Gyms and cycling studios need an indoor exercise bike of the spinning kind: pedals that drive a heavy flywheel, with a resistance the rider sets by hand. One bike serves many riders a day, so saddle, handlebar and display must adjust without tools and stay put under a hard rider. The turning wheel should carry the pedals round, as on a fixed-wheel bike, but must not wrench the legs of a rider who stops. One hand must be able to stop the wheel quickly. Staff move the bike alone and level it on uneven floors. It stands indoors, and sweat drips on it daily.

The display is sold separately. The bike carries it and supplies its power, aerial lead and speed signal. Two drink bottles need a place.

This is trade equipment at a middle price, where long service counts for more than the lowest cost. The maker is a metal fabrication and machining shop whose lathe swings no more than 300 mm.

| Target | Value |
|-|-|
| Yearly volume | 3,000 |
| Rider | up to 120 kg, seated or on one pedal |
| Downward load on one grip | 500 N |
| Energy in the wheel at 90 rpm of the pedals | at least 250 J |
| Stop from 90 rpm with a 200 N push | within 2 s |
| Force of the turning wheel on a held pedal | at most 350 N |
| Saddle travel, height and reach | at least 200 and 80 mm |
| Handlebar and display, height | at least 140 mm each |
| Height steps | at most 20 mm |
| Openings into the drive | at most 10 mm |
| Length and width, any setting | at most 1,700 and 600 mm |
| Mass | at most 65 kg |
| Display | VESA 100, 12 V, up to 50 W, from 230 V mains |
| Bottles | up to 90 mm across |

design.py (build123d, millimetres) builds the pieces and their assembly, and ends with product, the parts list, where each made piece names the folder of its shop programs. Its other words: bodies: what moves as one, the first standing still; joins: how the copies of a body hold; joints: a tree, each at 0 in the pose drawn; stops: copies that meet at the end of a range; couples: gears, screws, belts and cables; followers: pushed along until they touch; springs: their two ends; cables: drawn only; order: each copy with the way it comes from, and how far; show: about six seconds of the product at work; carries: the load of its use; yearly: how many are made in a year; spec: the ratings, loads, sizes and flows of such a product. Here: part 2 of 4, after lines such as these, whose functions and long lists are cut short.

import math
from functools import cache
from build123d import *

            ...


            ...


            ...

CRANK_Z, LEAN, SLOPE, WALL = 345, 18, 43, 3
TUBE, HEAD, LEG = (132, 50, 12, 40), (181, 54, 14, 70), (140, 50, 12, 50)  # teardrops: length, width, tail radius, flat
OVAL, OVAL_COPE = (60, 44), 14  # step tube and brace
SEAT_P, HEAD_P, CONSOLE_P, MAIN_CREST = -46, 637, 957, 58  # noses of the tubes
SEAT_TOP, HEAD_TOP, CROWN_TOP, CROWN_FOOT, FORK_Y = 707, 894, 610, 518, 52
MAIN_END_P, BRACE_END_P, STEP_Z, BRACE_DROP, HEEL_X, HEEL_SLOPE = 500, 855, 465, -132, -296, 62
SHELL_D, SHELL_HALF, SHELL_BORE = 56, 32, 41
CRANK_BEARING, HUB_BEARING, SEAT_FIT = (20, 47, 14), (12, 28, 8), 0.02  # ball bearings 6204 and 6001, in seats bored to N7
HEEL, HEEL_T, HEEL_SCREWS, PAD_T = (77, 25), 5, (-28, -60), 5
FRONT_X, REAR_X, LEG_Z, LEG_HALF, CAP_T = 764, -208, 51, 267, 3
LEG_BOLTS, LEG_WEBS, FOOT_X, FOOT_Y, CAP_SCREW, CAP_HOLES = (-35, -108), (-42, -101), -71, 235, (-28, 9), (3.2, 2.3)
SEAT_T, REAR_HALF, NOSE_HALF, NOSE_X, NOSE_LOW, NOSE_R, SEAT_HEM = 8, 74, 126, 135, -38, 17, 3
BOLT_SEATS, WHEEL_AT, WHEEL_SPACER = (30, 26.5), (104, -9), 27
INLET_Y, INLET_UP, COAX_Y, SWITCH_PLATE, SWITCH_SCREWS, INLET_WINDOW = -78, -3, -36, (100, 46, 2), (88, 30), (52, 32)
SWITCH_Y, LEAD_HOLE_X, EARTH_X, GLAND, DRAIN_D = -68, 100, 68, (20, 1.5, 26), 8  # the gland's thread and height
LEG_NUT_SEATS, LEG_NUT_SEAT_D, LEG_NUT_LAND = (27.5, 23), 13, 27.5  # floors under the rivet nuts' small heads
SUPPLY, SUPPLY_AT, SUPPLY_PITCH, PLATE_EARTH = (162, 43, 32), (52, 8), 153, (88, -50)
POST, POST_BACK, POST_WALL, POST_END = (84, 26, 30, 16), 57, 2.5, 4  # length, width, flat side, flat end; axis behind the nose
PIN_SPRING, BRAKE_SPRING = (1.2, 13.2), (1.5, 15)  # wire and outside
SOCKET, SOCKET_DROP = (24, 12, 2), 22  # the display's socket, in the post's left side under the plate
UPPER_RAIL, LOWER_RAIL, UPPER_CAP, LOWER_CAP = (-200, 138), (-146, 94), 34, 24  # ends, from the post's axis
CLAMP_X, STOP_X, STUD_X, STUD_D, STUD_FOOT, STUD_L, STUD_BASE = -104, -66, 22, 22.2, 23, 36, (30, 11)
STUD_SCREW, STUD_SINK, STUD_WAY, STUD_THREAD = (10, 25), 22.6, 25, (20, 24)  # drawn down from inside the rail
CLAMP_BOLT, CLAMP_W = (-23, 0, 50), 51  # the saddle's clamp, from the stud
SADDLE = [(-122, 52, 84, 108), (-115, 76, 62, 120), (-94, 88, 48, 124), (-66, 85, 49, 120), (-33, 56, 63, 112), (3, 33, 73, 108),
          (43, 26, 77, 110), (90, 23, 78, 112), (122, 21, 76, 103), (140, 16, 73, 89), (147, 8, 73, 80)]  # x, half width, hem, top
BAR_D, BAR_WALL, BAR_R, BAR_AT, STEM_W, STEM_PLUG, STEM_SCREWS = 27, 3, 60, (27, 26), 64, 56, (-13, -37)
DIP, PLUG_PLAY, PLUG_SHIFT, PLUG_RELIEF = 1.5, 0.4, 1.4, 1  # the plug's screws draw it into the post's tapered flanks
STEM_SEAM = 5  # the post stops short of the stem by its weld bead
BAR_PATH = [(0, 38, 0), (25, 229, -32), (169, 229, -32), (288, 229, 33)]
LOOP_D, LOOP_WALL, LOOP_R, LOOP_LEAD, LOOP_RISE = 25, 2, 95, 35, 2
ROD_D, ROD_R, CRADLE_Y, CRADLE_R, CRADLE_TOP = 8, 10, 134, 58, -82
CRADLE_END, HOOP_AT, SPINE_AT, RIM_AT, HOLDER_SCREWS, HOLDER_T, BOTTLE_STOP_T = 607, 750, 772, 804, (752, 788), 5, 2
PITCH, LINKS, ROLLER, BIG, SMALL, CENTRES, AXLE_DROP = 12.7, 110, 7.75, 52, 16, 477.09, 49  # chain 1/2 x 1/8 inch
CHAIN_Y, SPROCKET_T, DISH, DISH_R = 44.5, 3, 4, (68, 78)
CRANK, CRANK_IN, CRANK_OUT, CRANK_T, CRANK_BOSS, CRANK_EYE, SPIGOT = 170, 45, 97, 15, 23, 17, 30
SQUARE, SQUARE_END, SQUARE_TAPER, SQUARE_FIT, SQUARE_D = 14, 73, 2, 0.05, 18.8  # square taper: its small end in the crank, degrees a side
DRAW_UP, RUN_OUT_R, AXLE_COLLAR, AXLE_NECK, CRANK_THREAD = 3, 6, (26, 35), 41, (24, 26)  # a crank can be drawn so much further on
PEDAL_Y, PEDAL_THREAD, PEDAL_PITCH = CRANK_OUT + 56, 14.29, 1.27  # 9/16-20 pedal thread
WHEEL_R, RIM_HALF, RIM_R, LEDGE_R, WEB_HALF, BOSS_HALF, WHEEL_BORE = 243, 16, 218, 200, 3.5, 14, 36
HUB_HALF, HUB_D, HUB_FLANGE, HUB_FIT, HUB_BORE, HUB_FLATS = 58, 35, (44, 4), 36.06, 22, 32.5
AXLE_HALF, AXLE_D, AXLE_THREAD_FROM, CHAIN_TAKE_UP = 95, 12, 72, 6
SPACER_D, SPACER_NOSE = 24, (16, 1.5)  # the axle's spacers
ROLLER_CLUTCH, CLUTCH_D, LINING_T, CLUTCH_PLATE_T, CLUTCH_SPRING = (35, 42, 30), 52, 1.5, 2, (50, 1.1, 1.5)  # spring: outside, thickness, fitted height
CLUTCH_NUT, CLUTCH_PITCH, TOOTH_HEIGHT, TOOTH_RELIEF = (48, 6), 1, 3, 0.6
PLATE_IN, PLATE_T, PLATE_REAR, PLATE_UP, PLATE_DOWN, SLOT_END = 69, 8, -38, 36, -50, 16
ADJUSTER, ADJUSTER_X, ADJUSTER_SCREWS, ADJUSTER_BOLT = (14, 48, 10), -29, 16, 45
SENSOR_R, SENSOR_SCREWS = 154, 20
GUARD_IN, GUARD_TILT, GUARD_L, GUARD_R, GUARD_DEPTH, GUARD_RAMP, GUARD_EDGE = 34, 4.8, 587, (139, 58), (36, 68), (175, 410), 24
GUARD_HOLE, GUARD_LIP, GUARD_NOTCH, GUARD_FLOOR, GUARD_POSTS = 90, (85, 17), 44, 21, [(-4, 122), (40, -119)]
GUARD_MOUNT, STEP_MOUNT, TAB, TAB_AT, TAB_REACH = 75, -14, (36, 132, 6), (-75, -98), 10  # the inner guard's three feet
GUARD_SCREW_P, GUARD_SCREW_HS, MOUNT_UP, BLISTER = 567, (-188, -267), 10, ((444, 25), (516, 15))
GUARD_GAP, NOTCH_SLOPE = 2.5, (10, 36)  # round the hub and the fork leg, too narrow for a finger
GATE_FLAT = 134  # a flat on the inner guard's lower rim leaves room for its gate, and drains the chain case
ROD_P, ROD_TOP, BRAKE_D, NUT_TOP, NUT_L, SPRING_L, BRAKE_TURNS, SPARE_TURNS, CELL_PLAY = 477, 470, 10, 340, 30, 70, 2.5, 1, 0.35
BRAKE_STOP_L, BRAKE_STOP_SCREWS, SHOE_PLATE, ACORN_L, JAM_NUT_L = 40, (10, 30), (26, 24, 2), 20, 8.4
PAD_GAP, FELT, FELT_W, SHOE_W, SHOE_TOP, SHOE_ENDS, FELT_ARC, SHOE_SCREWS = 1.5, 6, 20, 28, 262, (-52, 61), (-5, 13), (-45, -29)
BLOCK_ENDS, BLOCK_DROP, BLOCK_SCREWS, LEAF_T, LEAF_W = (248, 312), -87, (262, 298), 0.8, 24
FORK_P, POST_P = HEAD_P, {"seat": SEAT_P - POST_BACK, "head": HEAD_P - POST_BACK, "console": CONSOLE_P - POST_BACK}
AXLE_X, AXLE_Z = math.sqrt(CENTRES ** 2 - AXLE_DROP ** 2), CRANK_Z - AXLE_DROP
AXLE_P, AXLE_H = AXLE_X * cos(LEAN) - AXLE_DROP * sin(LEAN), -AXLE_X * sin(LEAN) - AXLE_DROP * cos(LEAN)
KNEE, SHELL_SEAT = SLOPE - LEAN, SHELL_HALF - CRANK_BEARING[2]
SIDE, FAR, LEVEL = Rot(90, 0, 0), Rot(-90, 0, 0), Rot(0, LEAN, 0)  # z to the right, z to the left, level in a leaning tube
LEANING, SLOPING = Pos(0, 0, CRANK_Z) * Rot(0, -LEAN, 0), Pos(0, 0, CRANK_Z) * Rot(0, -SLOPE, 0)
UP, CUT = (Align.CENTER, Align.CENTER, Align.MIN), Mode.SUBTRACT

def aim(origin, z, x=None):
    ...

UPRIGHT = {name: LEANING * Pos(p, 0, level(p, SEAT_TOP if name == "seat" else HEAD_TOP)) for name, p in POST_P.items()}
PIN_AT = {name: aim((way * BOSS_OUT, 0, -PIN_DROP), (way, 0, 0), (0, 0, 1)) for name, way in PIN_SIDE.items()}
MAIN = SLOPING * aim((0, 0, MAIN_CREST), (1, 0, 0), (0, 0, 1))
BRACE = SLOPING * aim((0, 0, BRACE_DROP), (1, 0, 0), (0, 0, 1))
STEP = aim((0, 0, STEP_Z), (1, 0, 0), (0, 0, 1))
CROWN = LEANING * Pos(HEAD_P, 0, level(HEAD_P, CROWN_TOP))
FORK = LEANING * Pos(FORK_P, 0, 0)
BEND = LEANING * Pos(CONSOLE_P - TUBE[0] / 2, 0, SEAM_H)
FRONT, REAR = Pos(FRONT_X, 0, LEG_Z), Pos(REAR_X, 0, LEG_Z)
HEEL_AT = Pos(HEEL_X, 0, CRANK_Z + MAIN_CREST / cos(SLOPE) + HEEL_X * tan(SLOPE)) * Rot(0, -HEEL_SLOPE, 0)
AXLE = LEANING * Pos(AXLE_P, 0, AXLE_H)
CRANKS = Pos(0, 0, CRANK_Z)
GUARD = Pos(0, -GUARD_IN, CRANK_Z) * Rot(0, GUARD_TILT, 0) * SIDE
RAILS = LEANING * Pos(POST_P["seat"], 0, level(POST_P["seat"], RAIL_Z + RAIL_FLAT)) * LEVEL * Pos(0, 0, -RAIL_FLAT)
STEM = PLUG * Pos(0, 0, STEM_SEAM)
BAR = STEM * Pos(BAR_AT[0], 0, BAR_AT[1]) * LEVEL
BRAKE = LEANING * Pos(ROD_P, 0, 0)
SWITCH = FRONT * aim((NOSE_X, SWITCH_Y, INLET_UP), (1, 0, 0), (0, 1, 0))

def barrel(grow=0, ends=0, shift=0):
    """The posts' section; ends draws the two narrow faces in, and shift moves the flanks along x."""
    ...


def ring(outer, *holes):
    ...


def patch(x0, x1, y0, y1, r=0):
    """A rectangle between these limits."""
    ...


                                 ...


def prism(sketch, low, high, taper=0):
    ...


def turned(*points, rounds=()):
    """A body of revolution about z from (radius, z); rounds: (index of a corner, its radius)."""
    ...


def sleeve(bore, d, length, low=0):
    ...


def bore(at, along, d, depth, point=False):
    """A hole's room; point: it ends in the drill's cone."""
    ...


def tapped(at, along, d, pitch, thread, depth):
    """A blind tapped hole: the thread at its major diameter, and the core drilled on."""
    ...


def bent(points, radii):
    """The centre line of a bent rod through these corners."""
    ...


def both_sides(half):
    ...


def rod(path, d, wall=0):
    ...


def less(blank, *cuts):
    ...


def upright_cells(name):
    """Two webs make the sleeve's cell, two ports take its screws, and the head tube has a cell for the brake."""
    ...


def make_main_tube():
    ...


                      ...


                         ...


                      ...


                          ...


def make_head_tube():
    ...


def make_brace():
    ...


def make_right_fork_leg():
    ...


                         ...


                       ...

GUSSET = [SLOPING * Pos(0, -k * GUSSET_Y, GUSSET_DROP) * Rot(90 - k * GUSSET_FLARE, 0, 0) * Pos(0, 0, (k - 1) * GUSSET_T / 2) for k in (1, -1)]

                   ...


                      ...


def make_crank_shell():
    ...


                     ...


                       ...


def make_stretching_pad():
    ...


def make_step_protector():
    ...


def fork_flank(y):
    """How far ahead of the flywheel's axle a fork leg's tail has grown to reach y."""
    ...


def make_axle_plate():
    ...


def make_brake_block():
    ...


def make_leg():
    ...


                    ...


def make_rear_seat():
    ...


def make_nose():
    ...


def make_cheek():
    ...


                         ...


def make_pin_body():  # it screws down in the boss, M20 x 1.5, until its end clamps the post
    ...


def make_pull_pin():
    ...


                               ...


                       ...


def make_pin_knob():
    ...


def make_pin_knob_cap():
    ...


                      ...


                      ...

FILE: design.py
# ---------------------------------------------------------------- handlebar and bottle holder
def bar_path(): return bent(both_sides(BAR_PATH), [BAR_R] * 6)
def make_handlebar(): return rod(bar_path(), BAR_D, BAR_WALL)


BAR_RUN = Vector(BAR_PATH[1]) - Vector(BAR_PATH[0])

LOOP_FOOT = Vector(BAR_PATH[0]) + BAR_RUN * (LOOP_R - BAR_PATH[0][1]) / BAR_RUN.Y
LOOP = BAR * Pos(LOOP_FOOT.X, 0, LOOP_FOOT.Z) * Rot(0, -LOOP_RISE, 0)
ON_BAR = [(BAR * aim((LOOP_FOOT.X, k * LOOP_R, LOOP_FOOT.Z), (BAR_RUN.X, k * BAR_RUN.Y, BAR_RUN.Z)), Sketch([Face(Wire.make_circle(BAR_D / 2))])) for k in (1, -1)]


def loop_path(): return bent(both_sides([(LOOP_LEAD + LOOP_R, LOOP_R, 0), (8, LOOP_R, 0)]), [LOOP_R] * 2)
def make_handlebar_loop(): return less(rod(loop_path(), LOOP_D, LOOP_WALL), *[LOOP.inverse() * at * prism(section, -40, 40) for at, section in ON_BAR])


def stem_section():
    x, z = BAR_AT
    with BuildSketch() as section:
        Polygon((-42, 0), (42, 0), (42, z - 15), (x - 12, z + 12), (-24, z + 12), (-42, 14), align=None)
        fillet([v for v in section.vertices() if v.X < 0 < v.Y], 12)
        with Locations(BAR_AT):
            Circle(BAR_D / 2, mode=CUT)
    return section.sketch


def make_stem(): return prism(stem_section(), -STEM_W / 2, STEM_W / 2)
def plug_section(): return barrel(-POST_WALL - PLUG_PLAY, POST_END + PLUG_RELIEF, PLUG_SHIFT)


def make_handlebar_dip():  # the grip: it covers bar and loop, and ends at the stem
    def tubes(skin): return rod(bar_path(), BAR_D + 2 * skin) + BAR.inverse() * LOOP * rod(loop_path(), LOOP_D + 2 * skin)
    r = LOOP_D / 2 + DIP
    blends = [BAR.inverse() * LOOP * aim((0, k * LOOP_R, 0), (1, 0, 0)) * turned((0, 0), (r - 1, 0), (r + 2, 14), (r - 0.5, 26), (0, 26), rounds=[(2, 12)]) for k in (1, -1)]  # over the loop's welds
    return less(tubes(DIP) + blends, tubes(0), BAR.inverse() * STEM * SIDE * make_stem())


def make_stem_plug():
    return less(prism(plug_section(), -STEM_PLUG, STEM_SEAM), *[tapped((POST[0] / 2 - POST_END - PLUG_RELIEF, 0, h), (-1, 0, 0), 8, 1.25, 19, 24) for h in STEM_SCREWS])


HOLDER_DROP = BRACE_DROP - OVAL[0] / 2 - 1.5 - HOLDER_T  # under the rivet nuts' heads
CRADLE_AXIS, CROSSING = CRADLE_TOP - ROD_R, HOLDER_DROP - ROD_D / 2
CRADLE_LOW = CRADLE_AXIS - CRADLE_R


def rim_path():
    near, far = CRADLE_Y - CRADLE_R, CRADLE_Y + CRADLE_R
    half = [(RIM_AT, near, CROSSING), (RIM_AT, near, CRADLE_TOP), (CRADLE_END, near, CRADLE_TOP), (CRADLE_END, near, CRADLE_LOW),
            (CRADLE_END, far, CRADLE_LOW), (CRADLE_END, far, CRADLE_TOP), (HOOP_AT + 6, far, CRADLE_TOP)]
    radii = [ROD_R, ROD_R, ROD_R, CRADLE_R, CRADLE_R, ROD_R]
    return bent(both_sides(half), radii[::-1] + radii)


def spine_path():
    z = CRADLE_LOW + ROD_D
    return bent(both_sides([(SPINE_AT, CRADLE_Y, CROSSING), (SPINE_AT, CRADLE_Y, z), (CRADLE_END - ROD_D / 2, CRADLE_Y, z)]), [ROD_R] * 4)


def hoop_path(): return bent(both_sides([(0, CRADLE_R, -CRADLE_R), (0, CRADLE_R, ROD_R - ROD_D / 2)]), [CRADLE_R] * 2)
def make_bottle_rim(): return rod(rim_path(), ROD_D)
def make_bottle_spine(): return rod(spine_path(), ROD_D)
def make_bottle_hoop(): return rod(hoop_path(), ROD_D)


def make_bottle_stop():
    with BuildPart() as stop:
        with BuildSketch():
            Circle(CRADLE_R + 3)
            split(bisect_by=Plane.XZ.offset(4))
            fillet(vertices(), 4)
            add(patch(-42, 42, -34, -18, 5), mode=CUT)
        extrude(amount=-BOTTLE_STOP_T)
    return stop.part


def make_holder_plate():
    return less(prism(patch(HOLDER_SCREWS[0] - 14, RIM_AT + 8, -25, 25, 5), 0, HOLDER_T), *[bore((m, 0, 0), (0, 0, 1), 9, 9) for m in HOLDER_SCREWS])


# ---------------------------------------------------------------- drive
def pitch_radius(teeth): return PITCH / 2 / sin(180 / teeth)


@cache
def chain_pins():
    """Where the rollers lie, seen from the right, from the top of the chain wheel on."""
    big, small = pitch_radius(BIG), pitch_radius(SMALL)
    a = math.degrees(math.asin((big - small) / CENTRES))
    run, wrap = CENTRES * cos(a) / PITCH, SMALL * (0.5 - a / 180)

    def on(x, r, angle, further=0):
        return Vector(x + r * sin(angle) + further * PITCH * cos(angle), r * cos(angle) - further * PITCH * sin(angle))
    pins = [on(0, big, a, s) if s < run else on(CENTRES, small, a + (s - run) * 360 / SMALL) if s < run + wrap
            else on(CENTRES, small, 180 - a, s - run - wrap) if s < 2 * run + wrap else on(0, big, a - (LINKS - s) * 360 / BIG) for s in range(LINKS)]
    return [p.rotate(Axis.Z, -math.degrees(math.asin(AXLE_DROP / CENTRES))) for p in pins]


def sprocket_outline(teeth, hole):
    """Teeth for 1/2 inch chain, a gap on +x."""
    r, seat = pitch_radius(teeth), ROLLER / 2 + 0.1
    foot = Vector(r - seat * cos(62), seat * sin(62))
    tip = Vector(r + TOOTH_HEIGHT, 0).rotate(Axis.Z, 180 / teeth - math.degrees(0.7 / r))
    with BuildSketch() as outline:
        with BuildLine():
            for k in range(teeth):
                f, g, t, u, floor, way, back, after = [Vector(v).rotate(Axis.Z, 360 * (k + j) / teeth) for v, j in (
                    (foot, 0), ((foot.X, -foot.Y), 0), (tip, 0), ((tip.X, -tip.Y), 0), ((r - seat, 0), 0), ((sin(62), cos(62)), 0), ((sin(62), -cos(62)), 0), ((tip.X, -tip.Y), 1))]
                ThreePointArc(g, floor, f)
                TangentArc(f, t, tangent=way)
                TangentArc(g, u, tangent=back)
                Line(t, after)
        make_face()
        Circle(hole / 2, mode=CUT)
    return outline.sketch


def dish(low, high):
    """The chain wheel's pressed form between two faces."""
    face = [(0, DISH), (DISH_R[0], DISH), (DISH_R[1], 0), (120, 0)]
    shift = tan(math.degrees(math.atan2(DISH, DISH_R[1] - DISH_R[0])) / 2)
    sides = [[(r + (0 < r < 120) * shift * min(max(t, 0), SPROCKET_T), z + t) for r, z in face] for t in (low, high)]
    return turned(*sides[0], *sides[1][::-1], rounds=[(1, 9), (2, 9 + SPROCKET_T), (5, 9), (6, 9 + SPROCKET_T)])


def make_chain_wheel():
    with BuildPart() as wheel:
        add(dish(0, SPROCKET_T))
        add(prism(sprocket_outline(BIG, SPIGOT + 0.2), -1, 10), mode=Mode.INTERSECT)
    return wheel.part


CLUTCH_FACES = (BOSS_HALF + LINING_T, CHAIN_Y + SPROCKET_T / 2)  # the sprocket's ends
CLUTCH_PLATE_Y, SPROCKET_L = CLUTCH_FACES[1] + LINING_T, CLUTCH_FACES[1] - CLUTCH_FACES[0]

CLUTCH_NUT_Y, HUB_SEAT = CLUTCH_PLATE_Y + CLUTCH_PLATE_T + CLUTCH_SPRING[2], HUB_HALF - HUB_BEARING[2]

def make_sprocket():  # its sleeve takes an HFL3530 roller clutch, and the teeth are thinned to lead the chain on
    r, seat, back = pitch_radius(SMALL), (ROLLER_CLUTCH[1] - SEAT_FIT) / 2, SPROCKET_L - SPROCKET_T
    with BuildPart() as sprocket:
        add(turned((seat, 0), (CLUTCH_D / 2, 0), (CLUTCH_D / 2, back), (r, back), (r + TOOTH_HEIGHT, back + TOOTH_RELIEF), (r + TOOTH_HEIGHT + 1, back + SPROCKET_T / 2),
                   (r + TOOTH_HEIGHT, SPROCKET_L - TOOTH_RELIEF), (r, SPROCKET_L), (seat, SPROCKET_L)))
        add(prism(sprocket_outline(SMALL, HUB_D), -1, SPROCKET_L + 1), mode=Mode.INTERSECT)
    return sprocket.part


CRANK_PARTING, SPIGOT_END, AXLE_END = CRANK_OUT - CRANK_T / 2, CHAIN_Y + SPROCKET_T / 2 + DISH, SQUARE_END - DRAW_UP
SQUARE_LEANS = [Rot(k * SQUARE_TAPER, 0, 0) for k in (1, -1)] + [Rot(0, k * SQUARE_TAPER, 0) for k in (1, -1)]


def crank_forging(stock=0):
    with BuildSketch() as outline:
        with BuildLine():
            a = math.degrees(math.asin((CRANK_BOSS - CRANK_EYE) / CRANK))
            CenterArc((0, 0), CRANK_BOSS, 90 - a, 180 + 2 * a)
            CenterArc((CRANK, 0), CRANK_EYE, a - 90, 180 - 2 * a)
            for k in (1, -1):
                Line((CRANK_BOSS * sin(a), k * CRANK_BOSS * cos(a)), (CRANK + CRANK_EYE * sin(a), k * CRANK_EYE * cos(a)))
        make_face()
    with BuildPart() as crank:
        for z in (CRANK_OUT, CRANK_OUT - CRANK_T):
            add(prism(outline.sketch, CRANK_PARTING, z, 6))
        fillet([e for f in crank.faces().filter_by(Plane.XY) for e in f.edges()], 3)
        add(turned((0, CRANK_IN - stock), (17.5 - stock * 0.1, CRANK_IN - stock), (21.5, CRANK_OUT - 10), (0, CRANK_OUT - 10)))
    return crank.part


def make_crank():  # M22 x 1 for the puller, 9/16-20 for the pedal; the taper's four faces are broached in turn
    return less(crank_forging(), sleeve(SPIGOT, 50, SPIGOT_END - CRANK_IN, CRANK_IN),
                *[Pos(0, 0, SQUARE_END) * lean * prism(centred(SQUARE, SQUARE, 1), CRANK_IN - SQUARE_END - 1, 1) for lean in SQUARE_LEANS],
                tapped((0, 0, CRANK_OUT), (0, 0, -1), 22, 1, 10, 20) & prism(centred(40, 40), SQUARE_END + 3, 100), bore((0, 0, SQUARE_END), (0, 0, 1), 21, 10),
                bore((CRANK, 0, CRANK_OUT), (0, 0, -1), PEDAL_THREAD, 20))


def beside_flat(z):
    """The centre of the arc in which a flat of the crank axle would run out at z."""
    return (SQUARE + SQUARE_FIT) / 2 + (SQUARE_END - z) * tan(SQUARE_TAPER) + RUN_OUT_R / cos(SQUARE_TAPER), z


def make_crank_axle():
    s, r, (collar, edge), end = SHELL_HALF, SQUARE_D / 2, AXLE_COLLAR, AXLE_END
    with BuildPart() as axle:
        add(turned((0, -end), (r - 1, -end), (r, 1 - end), (r, -AXLE_NECK), (10, 1 - AXLE_NECK), (10, s), (collar / 2, s), (collar / 2, edge), (r, AXLE_NECK), (r, end - 1), (r - 1, end), (0, end)))
        for plane in (Plane.XZ, Plane.YZ):
            with BuildSketch(plane):  # the tapers' flats
                (x, z), root = beside_flat(end), beside_flat(CRANK_IN - DRAW_UP)
                for j, k in ((1, 1), (1, -1), (-1, 1), (-1, -1)):
                    SlotCenterPoint((j * x, k * z), (j * root[0], k * root[1]), 2 * RUN_OUT_R)
            extrude(amount=collar, both=True, mode=CUT)
        for k in (1, -1):
            add(tapped((0, 0, k * end), (0, 0, -k), 8, 1, *CRANK_THREAD), mode=CUT)
    return axle.part


def make_crank_spacer(): return sleeve(20.2, 26, 2 * SHELL_SEAT, -SHELL_SEAT)


def flywheel_casting(stock=0):
    half = [(0, BOSS_HALF + stock), (27 - stock * 0.2, BOSS_HALF + stock), (29, WEB_HALF), (LEDGE_R - 5, WEB_HALF), (LEDGE_R, 9), (RIM_R - 4, 10), (RIM_R + stock * 4 / 6, RIM_HALF + stock),
            (WHEEL_R - 6 - stock * 6 / 5, RIM_HALF + stock), (WHEEL_R + stock, RIM_HALF - 5 - stock * 5 / 6)]
    radii = [(2, 8), (3, 6), (4, 3), (5, 3), (7, 6)]
    mid = [(WHEEL_R + stock + 0.4, 0)] * bool(stock)
    last = 2 * len(half) - 1 + len(mid)
    return turned(*half, *mid, *[(r, -z) for r, z in half[::-1]], rounds=radii + [(last - k, r) for k, r in radii])


def make_flywheel():
    return less(flywheel_casting(), bore((0, 0, -30), (0, 0, 1), WHEEL_BORE, 60))


def make_flywheel_hub():  # pressed into the flywheel; track for the roller clutch; M35 x 1 with two flats; seats for two 6001 bearings
    r, fit, seat, (flange, t) = HUB_D / 2, HUB_FIT / 2, (HUB_BEARING[1] - SEAT_FIT) / 2, HUB_FLANGE
    hub = turned((seat, -HUB_HALF), (r - 1, -HUB_HALF), (r, 1 - HUB_HALF), (r, -BOSS_HALF - t), (flange / 2, -BOSS_HALF - t), (flange / 2, -BOSS_HALF), (fit, -BOSS_HALF),
                 (fit, BOSS_HALF - 2), (r, BOSS_HALF), (r, HUB_HALF - 1), (r - 1, HUB_HALF), (seat, HUB_HALF), (seat, HUB_SEAT), (HUB_BORE / 2, HUB_SEAT),
                 (HUB_BORE / 2, -HUB_SEAT), (seat, -HUB_SEAT))
    return less(hub, prism(ring(centred(60, 50), centred(HUB_FLATS, 60)), CLUTCH_PLATE_Y - 1, HUB_HALF))


def make_clutch_plate():  # the hub's flats drive it, so that neither spring nor nut is dragged round
    with BuildPart() as plate:
        with BuildSketch():
            Circle(HUB_D / 2 + 0.1)
            Rectangle(HUB_FLATS + 0.2, CLUTCH_D, mode=Mode.INTERSECT)
        hole = extrude(amount=CLUTCH_PLATE_T, mode=Mode.PRIVATE)
        Cylinder(CLUTCH_D / 2, CLUTCH_PLATE_T, align=UP)
        add(hole, mode=CUT)
    return plate.part


def make_clutch_nut():  # a set screw locks it on a flat of the hub, and two holes take a hook spanner
    d, t = CLUTCH_NUT
    return less(sleeve(HUB_D, d, t), bore((d / 2, 0, t / 2), (-1, 0, 0), 3, 9), *[bore((0, k * d / 2, t / 2), (0, -k, 0), 3, 3, True) for k in (1, -1)])


def make_flywheel_axle():  # M12 x 1.25 at both ends
    half = [(8, HUB_SEAT), (AXLE_D / 2, HUB_SEAT), (AXLE_D / 2, AXLE_HALF - 1), (AXLE_D / 2 - 1, AXLE_HALF), (0, AXLE_HALF)]
    return turned(*half, *[(r, -z) for r, z in half[::-1]])


def make_axle_spacer():  # its nose bears on the bearing's inner ring, and its body spans the axle plate's slot
    r, (nose, step), length = AXLE_D / 2 + 0.1, SPACER_NOSE, PLATE_IN - HUB_HALF
    return turned((r, 0), (nose / 2, 0), (nose / 2, step), (SPACER_D / 2, step), (SPACER_D / 2, length), (r, length))


def make_clutch_lining(): return sleeve(HUB_D + 0.3, CLUTCH_D, LINING_T)


def make_adjuster_block():
    w, h, t = ADJUSTER
    return less(prism(centred(w, h), -t / 2, t / 2), bore((-w / 2, 0, 0), (1, 0, 0), 6, 20),
                *[bore((0, k * ADJUSTER_SCREWS, -t / 2), (0, 0, 1), 6, 20) for k in (1, -1)])


# ---------------------------------------------------------------- chain guard
def egg(rear, front):
    """The outline round two circles on the x axis, each given as (x, radius)."""
    (x0, r0), (x1, r1) = rear, front
    a = math.degrees(math.asin((r0 - r1) / (x1 - x0)))
    with BuildSketch() as outline:
        with BuildLine():
            CenterArc((x0, 0), r0, 90 - a, 180 + 2 * a)
            CenterArc((x1, 0), r1, a - 90, 180 - 2 * a)
            for k in (1, -1):
                Line((x0 + r0 * sin(a), k * r0 * cos(a)), (x1 + r1 * sin(a), k * r1 * cos(a)))
        make_face()
    return outline.sketch


def guard_outline(inset): return egg((0, GUARD_R[0] - inset), (GUARD_L, GUARD_R[1] - inset))


@cache
def guard_body(inset):
    low, high = [z - inset for z in GUARD_DEPTH]
    with BuildPart() as body:
        add(prism(guard_outline(inset), -inset, 80, 1.5))
        with BuildSketch(Plane.XZ) as plan:
            Polygon((-200, -10), (700, -10), (700, high), (GUARD_RAMP[1], high), (GUARD_RAMP[0], low), (-200, low), align=None)
            fillet([v for v in plan.vertices() if 0 < v.X < GUARD_L], 400)
        extrude(amount=200, both=True, mode=Mode.INTERSECT)
        fillet([e for e in body.edges() if e.bounding_box().min.Z > low - 1 and e.bounding_box().size.X > 1], GUARD_EDGE - inset)
        add(prism(egg(*[(x, r + 2 - inset) for x, r in BLISTER]), high - 2, high + 5, 35))  # over the axle nut
    return body.part


def in_guard(place):
    return (GUARD.inverse() * place).position


GUARD_SCREWS = [in_guard(LEANING * Pos(GUARD_SCREW_P, 0, h)) for h in GUARD_SCREW_HS]
GUARD_BOSSES = [(x, y, GUARD_FLOOR) for x, y in GUARD_POSTS] + [(p.X, p.Y, GUARD_NOTCH) for p in GUARD_SCREWS]


def guard_notch():
    """Room for the fork leg, close round its tail."""
    with BuildSketch() as section:
        x, y, top = -TUBE[0] - GUARD_GAP, -FORK_Y - NOTCH_SLOPE[0], -GUARD_IN - GUARD_NOTCH
        Polygon((x - 1.5, 5 - GUARD_IN), (x, y), (NOTCH_SLOPE[1] - TUBE[0], top), (110, top), (110, 5 - GUARD_IN), align=None)
    return GUARD.inverse() * FORK * prism(section.sketch, AXLE_H - 200, AXLE_H + 200)


def guard_lip(wall):
    r, z = GUARD_LIP
    return turned((0, z), (r + wall, z), (GUARD_HOLE + wall, GUARD_DEPTH[0] - 1.5), (0, GUARD_DEPTH[0] - 1.5))


def make_outer_guard():
    room = less(guard_body(WALL), *[Pos(x, y, z) * turned((0, 0), (7.7, 0), (8.5, 45), (0, 45)) for x, y, z in GUARD_BOSSES])
    top, (r, z) = GUARD_DEPTH[0], GUARD_LIP  # the lip ends 5 from the chain wheel, and keeps fingers from the chain
    return less(guard_body(0), less(room, guard_lip(2.5)), guard_notch(), turned((0, z), (r, z), (GUARD_HOLE, top - 1.5), (GUARD_HOLE + 3, top + 0.5), (0, top + 0.5)),
                *[Pos(x, y, z) * turned((0, -1), (3.1, -1), (3.1, WALL), (5.4, WALL), (6, 35), (0, 35)) for x, y, z in GUARD_BOSSES])


TAB_HOLE = SLOPING * Pos(TAB_AT[0], -TUBE[1] / 2, TAB_AT[1]) * SIDE
GUARD_NUTS = [SLOPING * Pos(GUARD_MOUNT, -TUBE[1] / 2, MOUNT_UP) * SIDE, Pos(STEP_MOUNT, -OVAL[1] / 2, STEP_Z) * SIDE]
GUARD_FEET = [in_guard(place) for place in (*[at * Pos(0, 0, 1) for at in GUARD_NUTS], TAB_HOLE * Pos(0, 0, TAB[2]))]


def make_inner_guard():
    hub = in_guard(AXLE)
    with BuildPart() as guard:
        with BuildSketch():
            add(guard_outline(WALL + 0.4))
            add([patch(hub.X, 700, -100, 100), patch(-50, 50, -GUARD_R[0], -GATE_FLAT)], mode=CUT)
            Circle(SHELL_D / 2 + 3, mode=CUT)
            with Locations((hub.X, hub.Y)):
                Circle(CLUTCH_D / 2 + GUARD_GAP, mode=CUT)
        extrude(amount=WALL)
        for x, y in GUARD_POSTS:
            add(Pos(x, y) * turned((0, 1), (4.9, 1), (4.5, GUARD_FLOOR), (1.7, GUARD_FLOOR), (1.55, WALL), (0, WALL)))
        for p in GUARD_FEET:
            add(Pos(p.X, p.Y) * turned((0, p.Z), (5.8, p.Z), (6.2, 1), (0, 1)))
            add(Pos(p.X, p.Y) * turned((0, p.Z), (3.3, p.Z), (3.1, WALL), (0, WALL)), mode=CUT)
    return guard.part


def nip_plate_outline():
    hub = in_guard(AXLE)
    with BuildSketch() as outline:
        add(guard_outline(WALL + 0.8))
        add(patch(hub.X + 1, 700, -100, 100), mode=Mode.INTERSECT)
        with Locations(Location((hub.X, hub.Y), LEAN + GUARD_TILT)):
            add(patch(fork_flank(GUARD_IN + WALL), 300, -200, 200), mode=CUT)
            with Locations((CHAIN_TAKE_UP - 20, 0)):
                SlotCenterToCenter(40, CLUTCH_D + 2 * GUARD_GAP, mode=CUT)
    return outline.sketch


def make_nip_plate(): return prism(nip_plate_outline(), 0, WALL)  # it shuts the chain case between the inner guard and the fork leg


# ---------------------------------------------------------------- brake
def brake_cell_section():
    """Fits the head tube's tail, and can't turn in it."""
    with BuildSketch() as section:
        with Locations((POST_P["head"] - ROD_P, 0)):
            add(upright_cells("head").faces().sort_by(Axis.X)[0])
        offset(amount=-CELL_PLAY)
        fillet(section.vertices().group_by(Axis.X)[-1], 1.5)
    return section.sketch


ACORN_H, GUIDE_TOP = AXLE_H + SHOE_TOP + SHOE_PLATE[2], NUT_TOP - NUT_L - SPRING_L
GUIDE_L = GUIDE_TOP - ACORN_H - ACORN_L - JAM_NUT_L - 1.5 * SPARE_TURNS
ROD_FOOT, ROD_THREAD_TO, KEY_D, ROD_KEYS, BRAKE_KNOB_H = ACORN_H + 9, NUT_TOP + 10, 4, (5, 13), ROD_TOP - 18


def make_block_nut(): return less(prism(brake_cell_section(), -NUT_L, 0), bore((0, 0, 0), (0, 0, -1), BRAKE_D, 40))
def guide_section(): return ring(Pos(CELL_PLAY, 0) * brake_cell_section(), Sketch([Face(Wire.make_circle(BRAKE_D / 2 + 0.5))]))
def make_rod_guide(): return prism(guide_section(), -GUIDE_L, 0)
def make_brake_spring(): return coil(*BRAKE_SPRING, SPRING_L)
def make_shoe_plate(): return prism(centred(*SHOE_PLATE[:2], 2), 0, SHOE_PLATE[2])  # the acorn nut bears on it


def make_brake_stop():  # screwed to the head tube's tail, it takes the brake's thrust
    section = Pos(-CELL_PLAY, 0) * brake_cell_section()
    return less(prism(section, 0, BRAKE_STOP_L), bore((0, 0, 0), (0, 0, 1), BRAKE_D + 1, BRAKE_STOP_L),
                *[bore((HEAD_P - HEAD[0] + WALL - ROD_P, 0, h), (1, 0, 0), 6, 16) for h in BRAKE_STOP_SCREWS])


def make_brake_rod():
    return less(turned((0, ROD_FOOT), (BRAKE_D / 2, ROD_FOOT), (BRAKE_D / 2, ROD_TOP), (0, ROD_TOP)), *[bore((-6, 0, ROD_TOP - h), (1, 0, 0), KEY_D, 12) for h in ROD_KEYS])


def make_brake_knob():  # moulded over the rod's end, and keyed through its two cross holes
    with BuildPart() as knob:
        add(turned((0, 0), (10.5, 0), (20.6, 18), (21, 34), (18, 34), (17.6, 19), (9.6, 3.5), (8.2, 3.5), (8, 21), (0, 21), rounds=[(2, 4)]))
        with PolarLocations(21.6, 30):
            with Locations((0, 0, 17)):
                Cone(1.6, 1.3, 17, align=UP, mode=CUT)  # grip flutes
        add(Pos(0, 0, -BRAKE_KNOB_H) * make_brake_rod(), mode=CUT)
    return knob.part


def make_brake_knob_cap(): return turned((0, 0), (15.8, 0), (15.8, -2), (17.8, -2), (17.8, 0), (20.4, 0), (20.4, 1), (18.5, 2.5), (0, 3.2), rounds=[(7, 2)])


SHOE_R = WHEEL_R + PAD_GAP + FELT


def make_brake_shoe():
    x0, x1 = SHOE_ENDS
    with BuildPart() as shoe:
        add(prism(patch(x0, x1, -SHOE_W / 2, SHOE_W / 2, 3), SHOE_TOP, SHOE_TOP - 25, 1))
        for a, b in ((-22, -2), (1, 27), (51, 58)):
            for y0, y1 in ((-11, -1.2), (1.2, 11)):
                add(less(prism(patch(a, b, y0, y1, 1.5), SHOE_TOP, SHOE_TOP - 25, 1), SIDE * sleeve(400, 2 * SHOE_R + 6, 40, -20)), mode=CUT)
        add(SIDE * sleeve(400, 2 * SHOE_R, 40, -20), mode=CUT)
        lugs = [patch(x0, SHOE_SCREWS[0] + 4, -3.8, 3.8), patch(SHOE_SCREWS[1] - 4, -22, -3.8, 3.8)]
        for pocket in (ring(patch(x0 + 3, -25, -11, 11, 1.5), *lugs), patch(30, 48, -11, -1.5, 1.5), patch(30, 48, 1.5, 11, 1.5)):
            add(prism(pocket, SHOE_TOP - 25, SHOE_TOP - 3.5, 0.7), mode=CUT)
        for x in SHOE_SCREWS:
            add(Pos(x, 0, SHOE_TOP) * turned((0, 0), (1.6, 0), (1.85, -25), (0, -25)), mode=CUT)
    return shoe.part


def make_brake_pad():
    with BuildPart() as pad:
        with BuildSketch(Plane.YZ):
            add(patch(-FELT_W / 2, FELT_W / 2, SHOE_R - FELT, SHOE_R))
        revolve(axis=Axis.Y, revolution_arc=FELT_ARC[1] - FELT_ARC[0])
    return pad.part


def in_axle(m, drop):
    p = (AXLE.inverse() * SLOPING * Pos(m, 0, drop)).position
    return Vector(p.X, p.Z)


LEAF_ROOT, LEAF_TIP, LEAF_R = in_axle(BLOCK_ENDS[0] + 2, BLOCK_DROP), SHOE_SCREWS[1] + 7, 20
LEAF_KNEE = Vector(LEAF_ROOT.X + (SHOE_TOP + LEAF_T - LEAF_ROOT.Y) / tan(KNEE), SHOE_TOP + LEAF_T)


def make_brake_leaf():
    under = Vector(sin(KNEE), -cos(KNEE)) * LEAF_T
    with BuildPart() as leaf:
        with BuildSketch(Plane.XZ) as side:
            inner = (LEAF_KNEE.X + LEAF_T * tan(KNEE / 2), SHOE_TOP)
            Polygon(LEAF_ROOT + under, inner, (LEAF_TIP, SHOE_TOP), (LEAF_TIP, LEAF_KNEE.Y), LEAF_KNEE, LEAF_ROOT, align=None)
            fillet(side.vertices().sort_by_distance(inner)[0], LEAF_R)
            fillet(side.vertices().sort_by_distance(LEAF_KNEE)[0], LEAF_R + LEAF_T)
        extrude(amount=LEAF_W / 2, both=True)
        for x in SHOE_SCREWS:
            add(bore((x, 0, SHOE_TOP), (0, 0, 1), 4.5, 2), mode=CUT)
        for m in BLOCK_SCREWS:
            add(AXLE.inverse() * SLOPING * bore((m, 0, BLOCK_DROP), (0, 0, -1), 6.6, 2), mode=CUT)
    return leaf.part


# ---------------------------------------------------------------- bought parts
def hexagon(flats, low, high):
    with BuildPart() as part:
        with BuildSketch(Plane.XY.offset(low)):
            RegularPolygon(flats / 2, 6, major_radius=False)
        extrude(amount=high - low)
    return part.part


def shank(d, length): return [(0, -length), (0.4 * d, -length), (d / 2, 0.1 * d - length), (d / 2, 0)]


@cache
def button_screw(d, length):  # ISO 7380
    r, k = {3: 2.85, 4: 3.8, 5: 4.75, 6: 5.25, 8: 7}[d], 0.55 * d
    return less(turned(*shank(d, length), (r, 0), (r, 0.15 * k), (0.72 * r, 0.75 * k), (0.4 * r, k), (0, k), rounds=[(6, 0.6 * d)]), hexagon(0.625 * d, 0.4 * k, k))


@cache
def tapping_screw(d, length):
    r, k = 0.95 * d, 0.8 * d
    return less(turned((0, -length), (0.4, -length), (d / 2, 0.8 * d - length), (d / 2, 0), (r, 0), (r, k), (0, k), rounds=[(5, 0.4 * d)]),
                prism(patch(-d / 2, d / 2, -0.4, 0.4), k / 2, k), prism(patch(-0.4, 0.4, -d / 2, d / 2), k / 2, k))


@cache
def hex_bolt(length): return turned(*shank(6, length), (0, 0)) + hexagon(10, 0, 4)
@cache
def nut(d, flats, height): return less(hexagon(flats, 0, height), bore((0, 0, 0), (0, 0, 1), d, height))
@cache
def lock_nut(d, flats, height, over): return nut(d, flats, height) + turned((d / 2, height), (0.47 * flats, height), (0.4 * flats, over), (d / 2, over))
@cache
def washer(hole, d, t): return sleeve(hole, d, t)
@cache
def rivet_nut(d, neck, body, head, t, length, plain): return turned((d / 2, t - length), (body / 2, t - length), (body / 2, 0), (head / 2, 0), (head / 2, t), (neck / 2, t), (neck / 2, -plain), (d / 2, -plain))
def make_crank_screw(): return less(turned(*shank(8, 25), (6.5, 0), (6.5, 8), (0, 8)), hexagon(6, 4, 8))
def make_crank_cap(): return less(turned((0, -6), (11, -6), (11, 0), (12.5, 0), (12.5, 0.8), (9, 1.3), (0, 1.6)), hexagon(5, -3, 2))  # its rim seats on the crank
def make_flange_nut(): return less(turned((0, 0), (13, 0), (13, 1.8), (8, 4), (0, 4)) + hexagon(18, 1, 12), bore((0, 0, 0), (0, 0, 1), AXLE_D, 12))

def make_acorn_nut(): return less(hexagon(16, 0, 8) + turned((0, 8), (7.6, 8), (7.6, ACORN_L), (0, ACORN_L), rounds=[(2, 7.3)]), bore((0, 0, 0), (0, 0, 1), BRAKE_D, 12))
def make_axle_lock_nut(): return less(turned((10, 0), (13, 0), (16, 1.5), (16, 6), (10, 6)), *[Rot(0, 0, a) * prism(patch(14, 17, -2, 2), 0, 6) for a in range(0, 360, 90)])
def make_set_screw(): return less(turned(*shank(3, 8), (0, 0)), hexagon(1.5, -2, 0))
def make_stud_screw(): return less(turned(*shank(*STUD_SCREW)[:3], (5, -6.2), (11.2, 0), (0, 0)), hexagon(6, -3.6, 0))
def make_foot(): return turned((0, 0), (28.5, 0), (28.5, 13), (6, 14), (6, 50), (0, 50), rounds=[(1, 4), (2, 5)])
def make_wheel_tyre(): return turned((26, 0), (38, 0), (38, 25.4), (26, 25.4), rounds=[(1, 8), (2, 8)])
def make_wheel_centre(): return turned((6.35, 0), (12, 0), (13, 6), (22, 6), (23, 0), (26, 0), (26, 25.4), (23, 25.4), (22, 19.4), (13, 19.4), (12, 25.4), (6.35, 25.4))
def make_coax_socket(): return less(turned((0, -12), (4.75, -12), (4.75, 12), (0, 12)) + hexagon(12, 0, 3), bore((0, 0, 12), (0, 0, -1), 6, 2))
def make_earth_tag(): return less(prism(egg((0, 4), (12, 2)), 0, 0.8), bore((0, 0, 0), (0, 0, 1), 4.3, 1))


def make_clutch_spring():
    (d, t, height), r = CLUTCH_SPRING, HUB_D / 2 + 0.25
    return turned((r, height - t), (d / 2, 0), (d / 2, t), (r, height))


def make_gland():
    d, _, height = GLAND
    with BuildPart() as gland:
        add(turned((0, -8), (d / 2, -8), (d / 2, 0), (11.5, 0), (11.5, height), (0, height), rounds=[(4, 4)]))
        add([hexagon(24, 1, 6), hexagon(24, 9, 19)])
        add(bore((0, 0, -8), (0, 0, 1), 14, 20), mode=CUT)
        for y, lead in ((-4, 4), (0, 2.5), (4, 4)):
            add(bore((0, y, 0), (0, 0, 1), lead, height), mode=CUT)
    return gland.part


def make_supply():
    length, width, height = SUPPLY
    with BuildPart() as case:
        Box(length - 18, width, height, align=UP)
        fillet(case.edges().filter_by(Axis.Z), 2)
        fillet(case.faces().sort_by(Axis.Z)[-1].edges(), 1.2)
        add(prism(centred(length, 0.6 * width, 3), 0, 3))  # lugs
        for end in (-1, 1):
            with Locations((end * SUPPLY_PITCH / 2, 0, 1.5)):
                Cylinder(2, 3, mode=CUT)
                with Locations((end * 5, 0)):
                    Box(10, 4, 3, mode=CUT)
            with Locations(Location((end * (length / 2 - 8), 0, 0.62 * height), (0, 90, 0))):
                Cylinder(4.2, 2)  # the lead's collar
        with Locations((0, 0, height)):
            Box(length - 30, width - 8, 0.4, mode=CUT)
    return case.part


def make_bar_plug():
    r = BAR_D / 2 - BAR_WALL
    return turned((0, 0), (r - 4, 0), (r - 4, -14), (r - 0.5, -14), (r + 0.4, -11), (r + 0.4, 0), (BAR_D / 2 + DIP, 0), (BAR_D / 2 + DIP, 7), (0, 7), rounds=[(7, 6.5)])


def make_display_socket():
    w, h, r = SOCKET
    with BuildPart() as socket:
        add([prism(centred(w - 0.3, h - 0.3, r), -10, 0), prism(centred(w + 4, h + 4, r), 0, 1)])
        add(prism(centred(w - 5, h - 4), -8, 1), mode=CUT)
        with BuildSketch(Plane.YZ):  # snaps behind the post's wall
            for k in (1, -1):
                Polygon(*[(k * (h / 2 - 0.5), -POST_WALL - 0.1), (k * (h / 2 + 0.5), -POST_WALL - 0.1), (k * (h / 2 - 0.5), -8.5)][::-k], align=None)
        extrude(amount=4, both=True)
    return socket.part


def make_sensor():
    return less(prism(patch(-8, 8, -14, 14, 2), 0, 9) + prism(patch(-6, 6, -26, 26, 3), 0, 3), *[bore((0, k * SENSOR_SCREWS, 0), (0, 0, 1), 3.4, 4) for k in (1, -1)])


def make_clamp_knob():
    with BuildPart() as knob:
        add(turned((0, 35), (4, 35), (4, 0), (13, 0), (13, -14), (20, -17), (20, -37), (0, -39), rounds=[(6, 3)]))
        with PolarLocations(21.5, 12):
            with Locations((0, 0, -28)):
                Cylinder(3.5, 26, mode=CUT)
    return knob.part


MAINS_PINS, SWITCH_TABS, ROCKER_AT = [(-7, -15.5), (7, -15.5), (0, -11.5)], (10.5, 17.5), (0, 14, 2)  # live, neutral, earth; in and out


def make_inlet():
    with BuildPart() as inlet:
        add([prism(centred(31, 51.5, 2), 0, 3), prism(centred(27.1, 47.1, 2.3), -24, 0)])
        with BuildSketch(Plane.XY.offset(3)):
            Polygon((-12.3, -21.8), (12.3, -21.8), (12.3, -10.2), (7.3, -5.2), (-7.3, -5.2), (-12.3, -10.2), align=None)
        extrude(amount=-16.5, mode=CUT)
        with Locations([(x, y, -14) for x, y in MAINS_PINS]):
            Box(2, 4, 15.5, align=UP)
        with Locations([(x, y, -24) for x, y in MAINS_PINS + [(x, y) for x in (-4, 4) for y in SWITCH_TABS]]):
            Box(0.8, 4.8, 16)
        add(prism(patch(-9.6, 9.6, 7.5, 20.5), -6, 3), mode=CUT)  # the rocker's well
        with BuildSketch(Plane.XZ):  # snaps behind the plate
            for k in (1, -1):
                Polygon(*[(k * 13.25, -2.1), (k * 14.75, -2.1), (k * 13.25, -9)][::-k], align=None)
        extrude(amount=4, both=True)
        with BuildSketch(Plane.XY.offset(3)):  # fuse drawer
            add([ring(patch(-12, 12, -3.7, 4.3), patch(-11.5, 11.5, -3.2, 3.8)), patch(-3.5, 3.5, -3.7, -1.7)])
        extrude(amount=-1.5, mode=CUT)
    return inlet.part


def make_rocker():
    with BuildPart() as rocker:
        with BuildSketch(Plane.XZ):
            Polygon((-8.8, 3.2), (0, 1.8), (8.8, 3.2), (8.2, -3), (-8.2, -3), align=None)
        extrude(amount=6.3, both=True)
    return rocker.part.moved(Location(ROCKER_AT, (0, -9, 0)))


def make_chain():
    pins = chain_pins()
    with BuildPart() as chain:
        with BuildSketch(Plane.XY.offset(1.75)):  # side plates
            for a, b in zip(pins, pins[1:] + pins[:1]):
                with Locations(Location((a + b) / 2, math.degrees(math.atan2(b.Y - a.Y, b.X - a.X)))):
                    Rectangle(PITCH, 6)
            with Locations(pins):
                Circle(4.8)
        extrude(amount=2.4)
        mirror(about=Plane.XY)
        with Locations(pins):
            Cylinder(ROLLER / 2, 4)
    return chain.part


def make_pedal_spindle():
    return turned((0, -14), (PEDAL_THREAD / 2, -14), (PEDAL_THREAD / 2, 0), (9.5, 0), (9.5, 10.5), (6, 10.5), (6, 97.5), (9, 97.5), (9, 101), (0, 102)) - hexagon(6, 98, 103)


def make_pedal():
    """Platform with a cleat binding, toe cage and strap; the spindle runs along y."""
    with BuildPart() as pedal:
        with BuildSketch():
            Polygon((-36, -36), (-20, -41), (28, -41), (44, -28), (44, 28), (28, 41), (-20, 41), (-36, 36), align=None)
            fillet(vertices(), 8)
            for x0, x1 in ((-28, -11), (12, 34)):
                add(patch(x0, x1, -27, 27, 5), mode=CUT)
        extrude(amount=11, both=True)
        Cylinder(11.5, 86, rotation=(90, 0, 0))
        for x in (-19, 22):  # binding
            add(prism(patch(x - 4, x + 4, -29, 29, 2), 4, 15))
        with BuildSketch(Plane.XZ) as rib:
            with BuildLine():
                edge = Spline((40, 4), (100, 8), (128, 24), (126, 56), (84, 76), (30, 88), (-16, 102))
                inner = Spline((40, 8), (99, 12), (124, 26), (123, 53), (83, 72), (29, 84), (-16, 98))
                Line(edge @ 0, inner @ 0)
                Line(edge @ 1, inner @ 1)
            make_face()
        for y in (-24, 35):
            extrude(rib.sketch.moved(Pos(0, y, 0)), amount=11, dir=(0, -1, 0))
        add(prism(patch(40, 76, -26, 26), 4.5, 7.5))
        with Locations(Location((84, 0, 74), (0, 17, 0))):
            Box(16, 52, 2.5)
        with Locations((-12, -30, 99), (-12, 30, 99)):
            Box(24, 14, 12)  # strap loops
        with BuildSketch(Plane.YZ.offset(-19)):
            add(patch(-47, 47, -60, 101, 26))
            add(patch(-44.5, 44.5, -60, 98.5, 23.5), mode=CUT)
            add(patch(-47, 47, -70, -4), mode=CUT)
            add(patch(-47, 47, -10, -4))
        extrude(amount=14)
        Cylinder(6.05, 120, rotation=(90, 0, 0), mode=CUT)
        for y in (-49, 49):
            with Locations((0, y, 0)):
                Cylinder(10, 12, rotation=(90, 0, 0), mode=CUT)
    return pedal.part


@cache
def make_saddle():
    def section(x, half, hem, top):
        dip = min(4, max(0, (half - 24) / 8))  # relief channel
        side = [(0.3 * half, top), (0.75 * half, top - 0.12 * (top - hem)), (half, hem + 0.4 * (top - hem)), (0.92 * half, hem), (0.55 * half, hem + 0.38 * (top - hem))]
        loop = [(0, top - dip), *side, (0, hem + 0.45 * (top - hem)), *[(-y, z) for y, z in side[::-1]]]
        return Wire([Edge.make_spline([Vector(x, y, z) for y, z in loop], periodic=True, parameters=list(range(len(loop) + 1)))])
    return Solid.make_loft([section(*row) for row in SADDLE])


def make_saddle_clamp():
    with BuildPart() as clamp:
        add(sleeve(STUD_D, 33, 22, 35))
        with Locations(CLAMP_BOLT):
            Box(18, 20, 14)
            Cylinder(7, CLAMP_W, rotation=(90, 0, 0))
        for k in (1, -1):
            with Locations(Vector(CLAMP_BOLT) + (0, k * (CLAMP_W - 11) / 2, 3)):
                Cylinder(13, 11, rotation=(90, 0, 0))
            add(rod(bent([(-98, k * 34, 98), (-56, k * 20, 61), (22, k * 20, 61), (84, k * 7, 100)], [20, 20]), 7))
        add(make_saddle(), mode=CUT)
        with Locations(CLAMP_BOLT):  # the bolt draws the slit collar shut
            Box(30, 3, 32, mode=CUT)
            Cylinder(4.2, CLAMP_W, rotation=(90, 0, 0), mode=CUT)
    return clamp.part


# ---------------------------------------------------------------- assembly
def out(place, y):
    """On the right of the bike for y > 0, on the left for y < 0, with z pointing outward."""
    return place * Pos(0, -y, 0) * (SIDE if y > 0 else FAR)


def phase(centre, pin):
    return Rot(0, 0, math.degrees(math.atan2(pin.Y - centre[1], pin.X - centre[0])))


FLIP, SIDES, NAMES = Rot(180, 0, 0), (1, -1), tuple(POST_P)
PINS = [UPRIGHT[name] * PIN_AT[name] for name in NAMES]
KNOBS = [place * Rot(0, 0, turn) for place, turn in zip(PINS, (30, -60, -25))]
RIGHT_CRANK, LEFT_CRANK = CRANKS * SIDE, CRANKS * Rot(0, 0, 180) * SIDE
WHEELS = FRONT * Pos(WHEEL_AT[0], 0, WHEEL_AT[1])
UNDER_NOSE = FRONT * Pos(0, 0, NOSE_LOW)
FRAME_STUD, PLATE_STUD = FRONT * Pos(EARTH_X, 0, LEG[1] / 2 - 0.5) * FLIP * Rot(0, 0, 90), UNDER_NOSE * Pos(*PLATE_EARTH)
INLET = SWITCH * Pos(INLET_Y - SWITCH_Y, 0, SWITCH_PLATE[2]) * Rot(0, 0, -90)
SENSOR = AXLE * Pos(SENSOR_R, TUBE[1] / 2 - FORK_Y, 0) * FAR
WHEEL_HUB = Pos(AXLE_X, 0, AXLE_Z)
UPPER_ENDS = [RAILS * aim((x, 0, 0), (k, 0, 0), (0, k, 0)) for x, k in zip(UPPER_RAIL, (-1, 1))]
LOWER_ENDS = [RAILS * aim((x, 0, 0), (k, 0, 0), (0, -k, 0)) for x, k in zip(LOWER_RAIL, (-1, 1))]
BAR_ENDS = [BAR * aim(bar_path() @ t, bar_path() % t * (2 * t - 1)) for t in (0, 1)]
M5_NUTS = GUARD_NUTS + [out(LEANING * Pos(GUARD_SCREW_P, 0, h), FORK_Y + TUBE[1] / 2) for h in GUARD_SCREW_HS]
GUARD_SEATS = [GUARD * Pos(p.X, p.Y, WALL) for p in GUARD_FEET] + [GUARD * Pos(x, y, z + WALL) for x, y, z in GUARD_BOSSES[2:]]
STOP_SEATS = [LEANING * aim((HEAD_P - HEAD[0], 0, NUT_TOP + h), (-1, 0, 0)) for h in BRAKE_STOP_SCREWS]

if __name__ == "__main__":
    leg, leg_cap, cheek, gusset, boss, axle_plate = make_leg(), make_leg_cap(), make_cheek(), make_gusset(), make_pin_boss(), make_axle_plate()
    pin_body, pin, pin_spring, pin_knob, pin_cap = make_pin_body(), make_pull_pin(), make_pin_spring(), make_pin_knob(), make_pin_knob_cap()
    crank, spindle, pedal, upper_cap, lower_cap, foot = make_crank(), make_pedal_spindle(), make_pedal(), make_upper_cap(), make_lower_cap(), make_foot()
    assembly = Compound(children=[
        MAIN * make_main_tube(),  # Main tube-1
        UPRIGHT["seat"] * make_seat_tube(),  # Seat tube-1
        UPRIGHT["head"] * make_head_tube(),  # Head tube-1
        UPRIGHT["console"] * make_console_tube(),  # Console tube-1
        BEND * make_console_bend(),  # Console bend-1
        STEP * make_step_tube(),  # Step tube-1
        BRACE * make_brace(),  # Brace-1
        CROWN * make_fork_crown(),  # Fork crown-1
        Pos(0, -FORK_Y, 0) * FORK * make_right_fork_leg(),  # Right fork leg-1
        Pos(0, FORK_Y, 0) * FORK * make_left_fork_leg(),  # Left fork leg-1
        *[at * gusset for at in GUSSET],  # Gusset
        *[AXLE * Pos(0, y, 0) * SIDE * axle_plate for y in (-PLATE_IN, PLATE_IN + PLATE_T)],  # Axle plate
        GUARD * make_nip_plate(),  # Nip plate-1
        RIGHT_CRANK * make_crank_shell(),  # Crank shell-1
        *[at * boss for at in PINS],  # Pin boss
        HEEL_AT * make_heel_plate(),  # Heel plate-1
        MAIN * make_brake_block(),  # Brake block-1
        TAB_HOLE * make_guard_tab(),  # Guard tab-1
        BRAKE * Pos(0, 0, GUIDE_TOP) * make_rod_guide(),  # Rod guide-1
        REAR * SIDE * make_rear_seat(),  # Rear leg seat-1
        FRONT * SIDE * make_nose(),  # Nose-1
        *[FRONT * Pos(0, -k * (NOSE_HALF - SEAT_T / 2), 0) * SIDE * cheek for k in SIDES],  # Cheek
        *[at * rivet_nut(5, 5.6, 6.9, 10, 1, 13, 6.5) for at in M5_NUTS],  # Guard rivet nut
        *[SLOPING * Pos(m, 0, BRACE_DROP - OVAL[0] / 2) * FLIP * rivet_nut(8, 9, 10.9, 16, 1.5, 18, 8.5) for m in HOLDER_SCREWS],  # Holder rivet nut
        *[FRONT * Pos(x, -k * FORK_Y, z) * FLIP * rivet_nut(8, 9, 10.9, 12, 0.5, 19.5, 11) for x, z in zip(LEG_BOLTS, LEG_NUT_SEATS) for k in SIDES],  # Leg rivet nut
        HEEL_AT * Pos(0, 0, HEEL_T) * make_stretching_pad(),  # Stretching pad-1
        *[HEEL_AT * Pos(x, 0, HEEL_T + PAD_T - 2.5) * button_screw(5, 10) for x in HEEL_SCREWS],  # Pad screw
        Pos(-18, 0, STEP_Z + (OVAL[0] - OVAL[1]) / 2) * make_step_protector(),  # Step protector-1
        *[at * SIDE * leg for at in (FRONT, REAR)],  # Leg
        *[out(at, k * LEG_HALF) * leg_cap for at in (FRONT, REAR) for k in SIDES],  # Leg cap
        *[at * Pos(CAP_SCREW[0], -k * (LEG_HALF - CAP_SCREW[1]), -LEG[1] / 2) * FLIP * tapping_screw(2.9, 13) for at in (FRONT, REAR) for k in SIDES],  # Leg cap screw
        *[at * Pos(FOOT_X, -k * FOOT_Y, -LEG_Z) * foot for at in (FRONT, REAR) for k in SIDES],  # Foot
        *[at * Pos(FOOT_X, -k * FOOT_Y, -LEG[1] / 2) * FLIP * nut(12, 18, 10.8) for at in (FRONT, REAR) for k in SIDES],  # Foot nut
        *[at * Pos(x, -k * FORK_Y, -LEG[1] / 2) * FLIP * washer(8.4, 16, 1.6) for at in (FRONT, REAR) for x in LEG_BOLTS for k in SIDES],  # Leg washer
        *[FRONT * Pos(x, -k * FORK_Y, -LEG[1] / 2 - 1.6) * FLIP * button_screw(8, 80) for x in LEG_BOLTS for k in SIDES],  # Front leg bolt
        *[REAR * Pos(x, -k * FORK_Y, z) * button_screw(8, 70) for x, z in zip(LEG_BOLTS, BOLT_SEATS) for k in SIDES],  # Rear leg bolt
        *[REAR * Pos(x, -k * FORK_Y, -LEG[1] / 2 - 1.6) * FLIP * lock_nut(8, 13, 6.8, 9.2) for x in LEG_BOLTS for k in SIDES],  # Leg nut
        *[out(WHEELS, k * (NOSE_HALF + y)) * washer(8.4, 16, 1.6) for y in (0, 1.6 + WHEEL_SPACER) for k in SIDES],  # Wheel washer
        *[out(WHEELS, k * (NOSE_HALF + 1.6)) * make_wheel_spacer() for k in SIDES],  # Wheel spacer
        *[out(WHEELS, k * (NOSE_HALF + 2.4)) * make_wheel_centre() for k in SIDES],  # Wheel centre
        *[out(WHEELS, k * (NOSE_HALF + 2.4)) * make_wheel_tyre() for k in SIDES],  # Wheel tyre
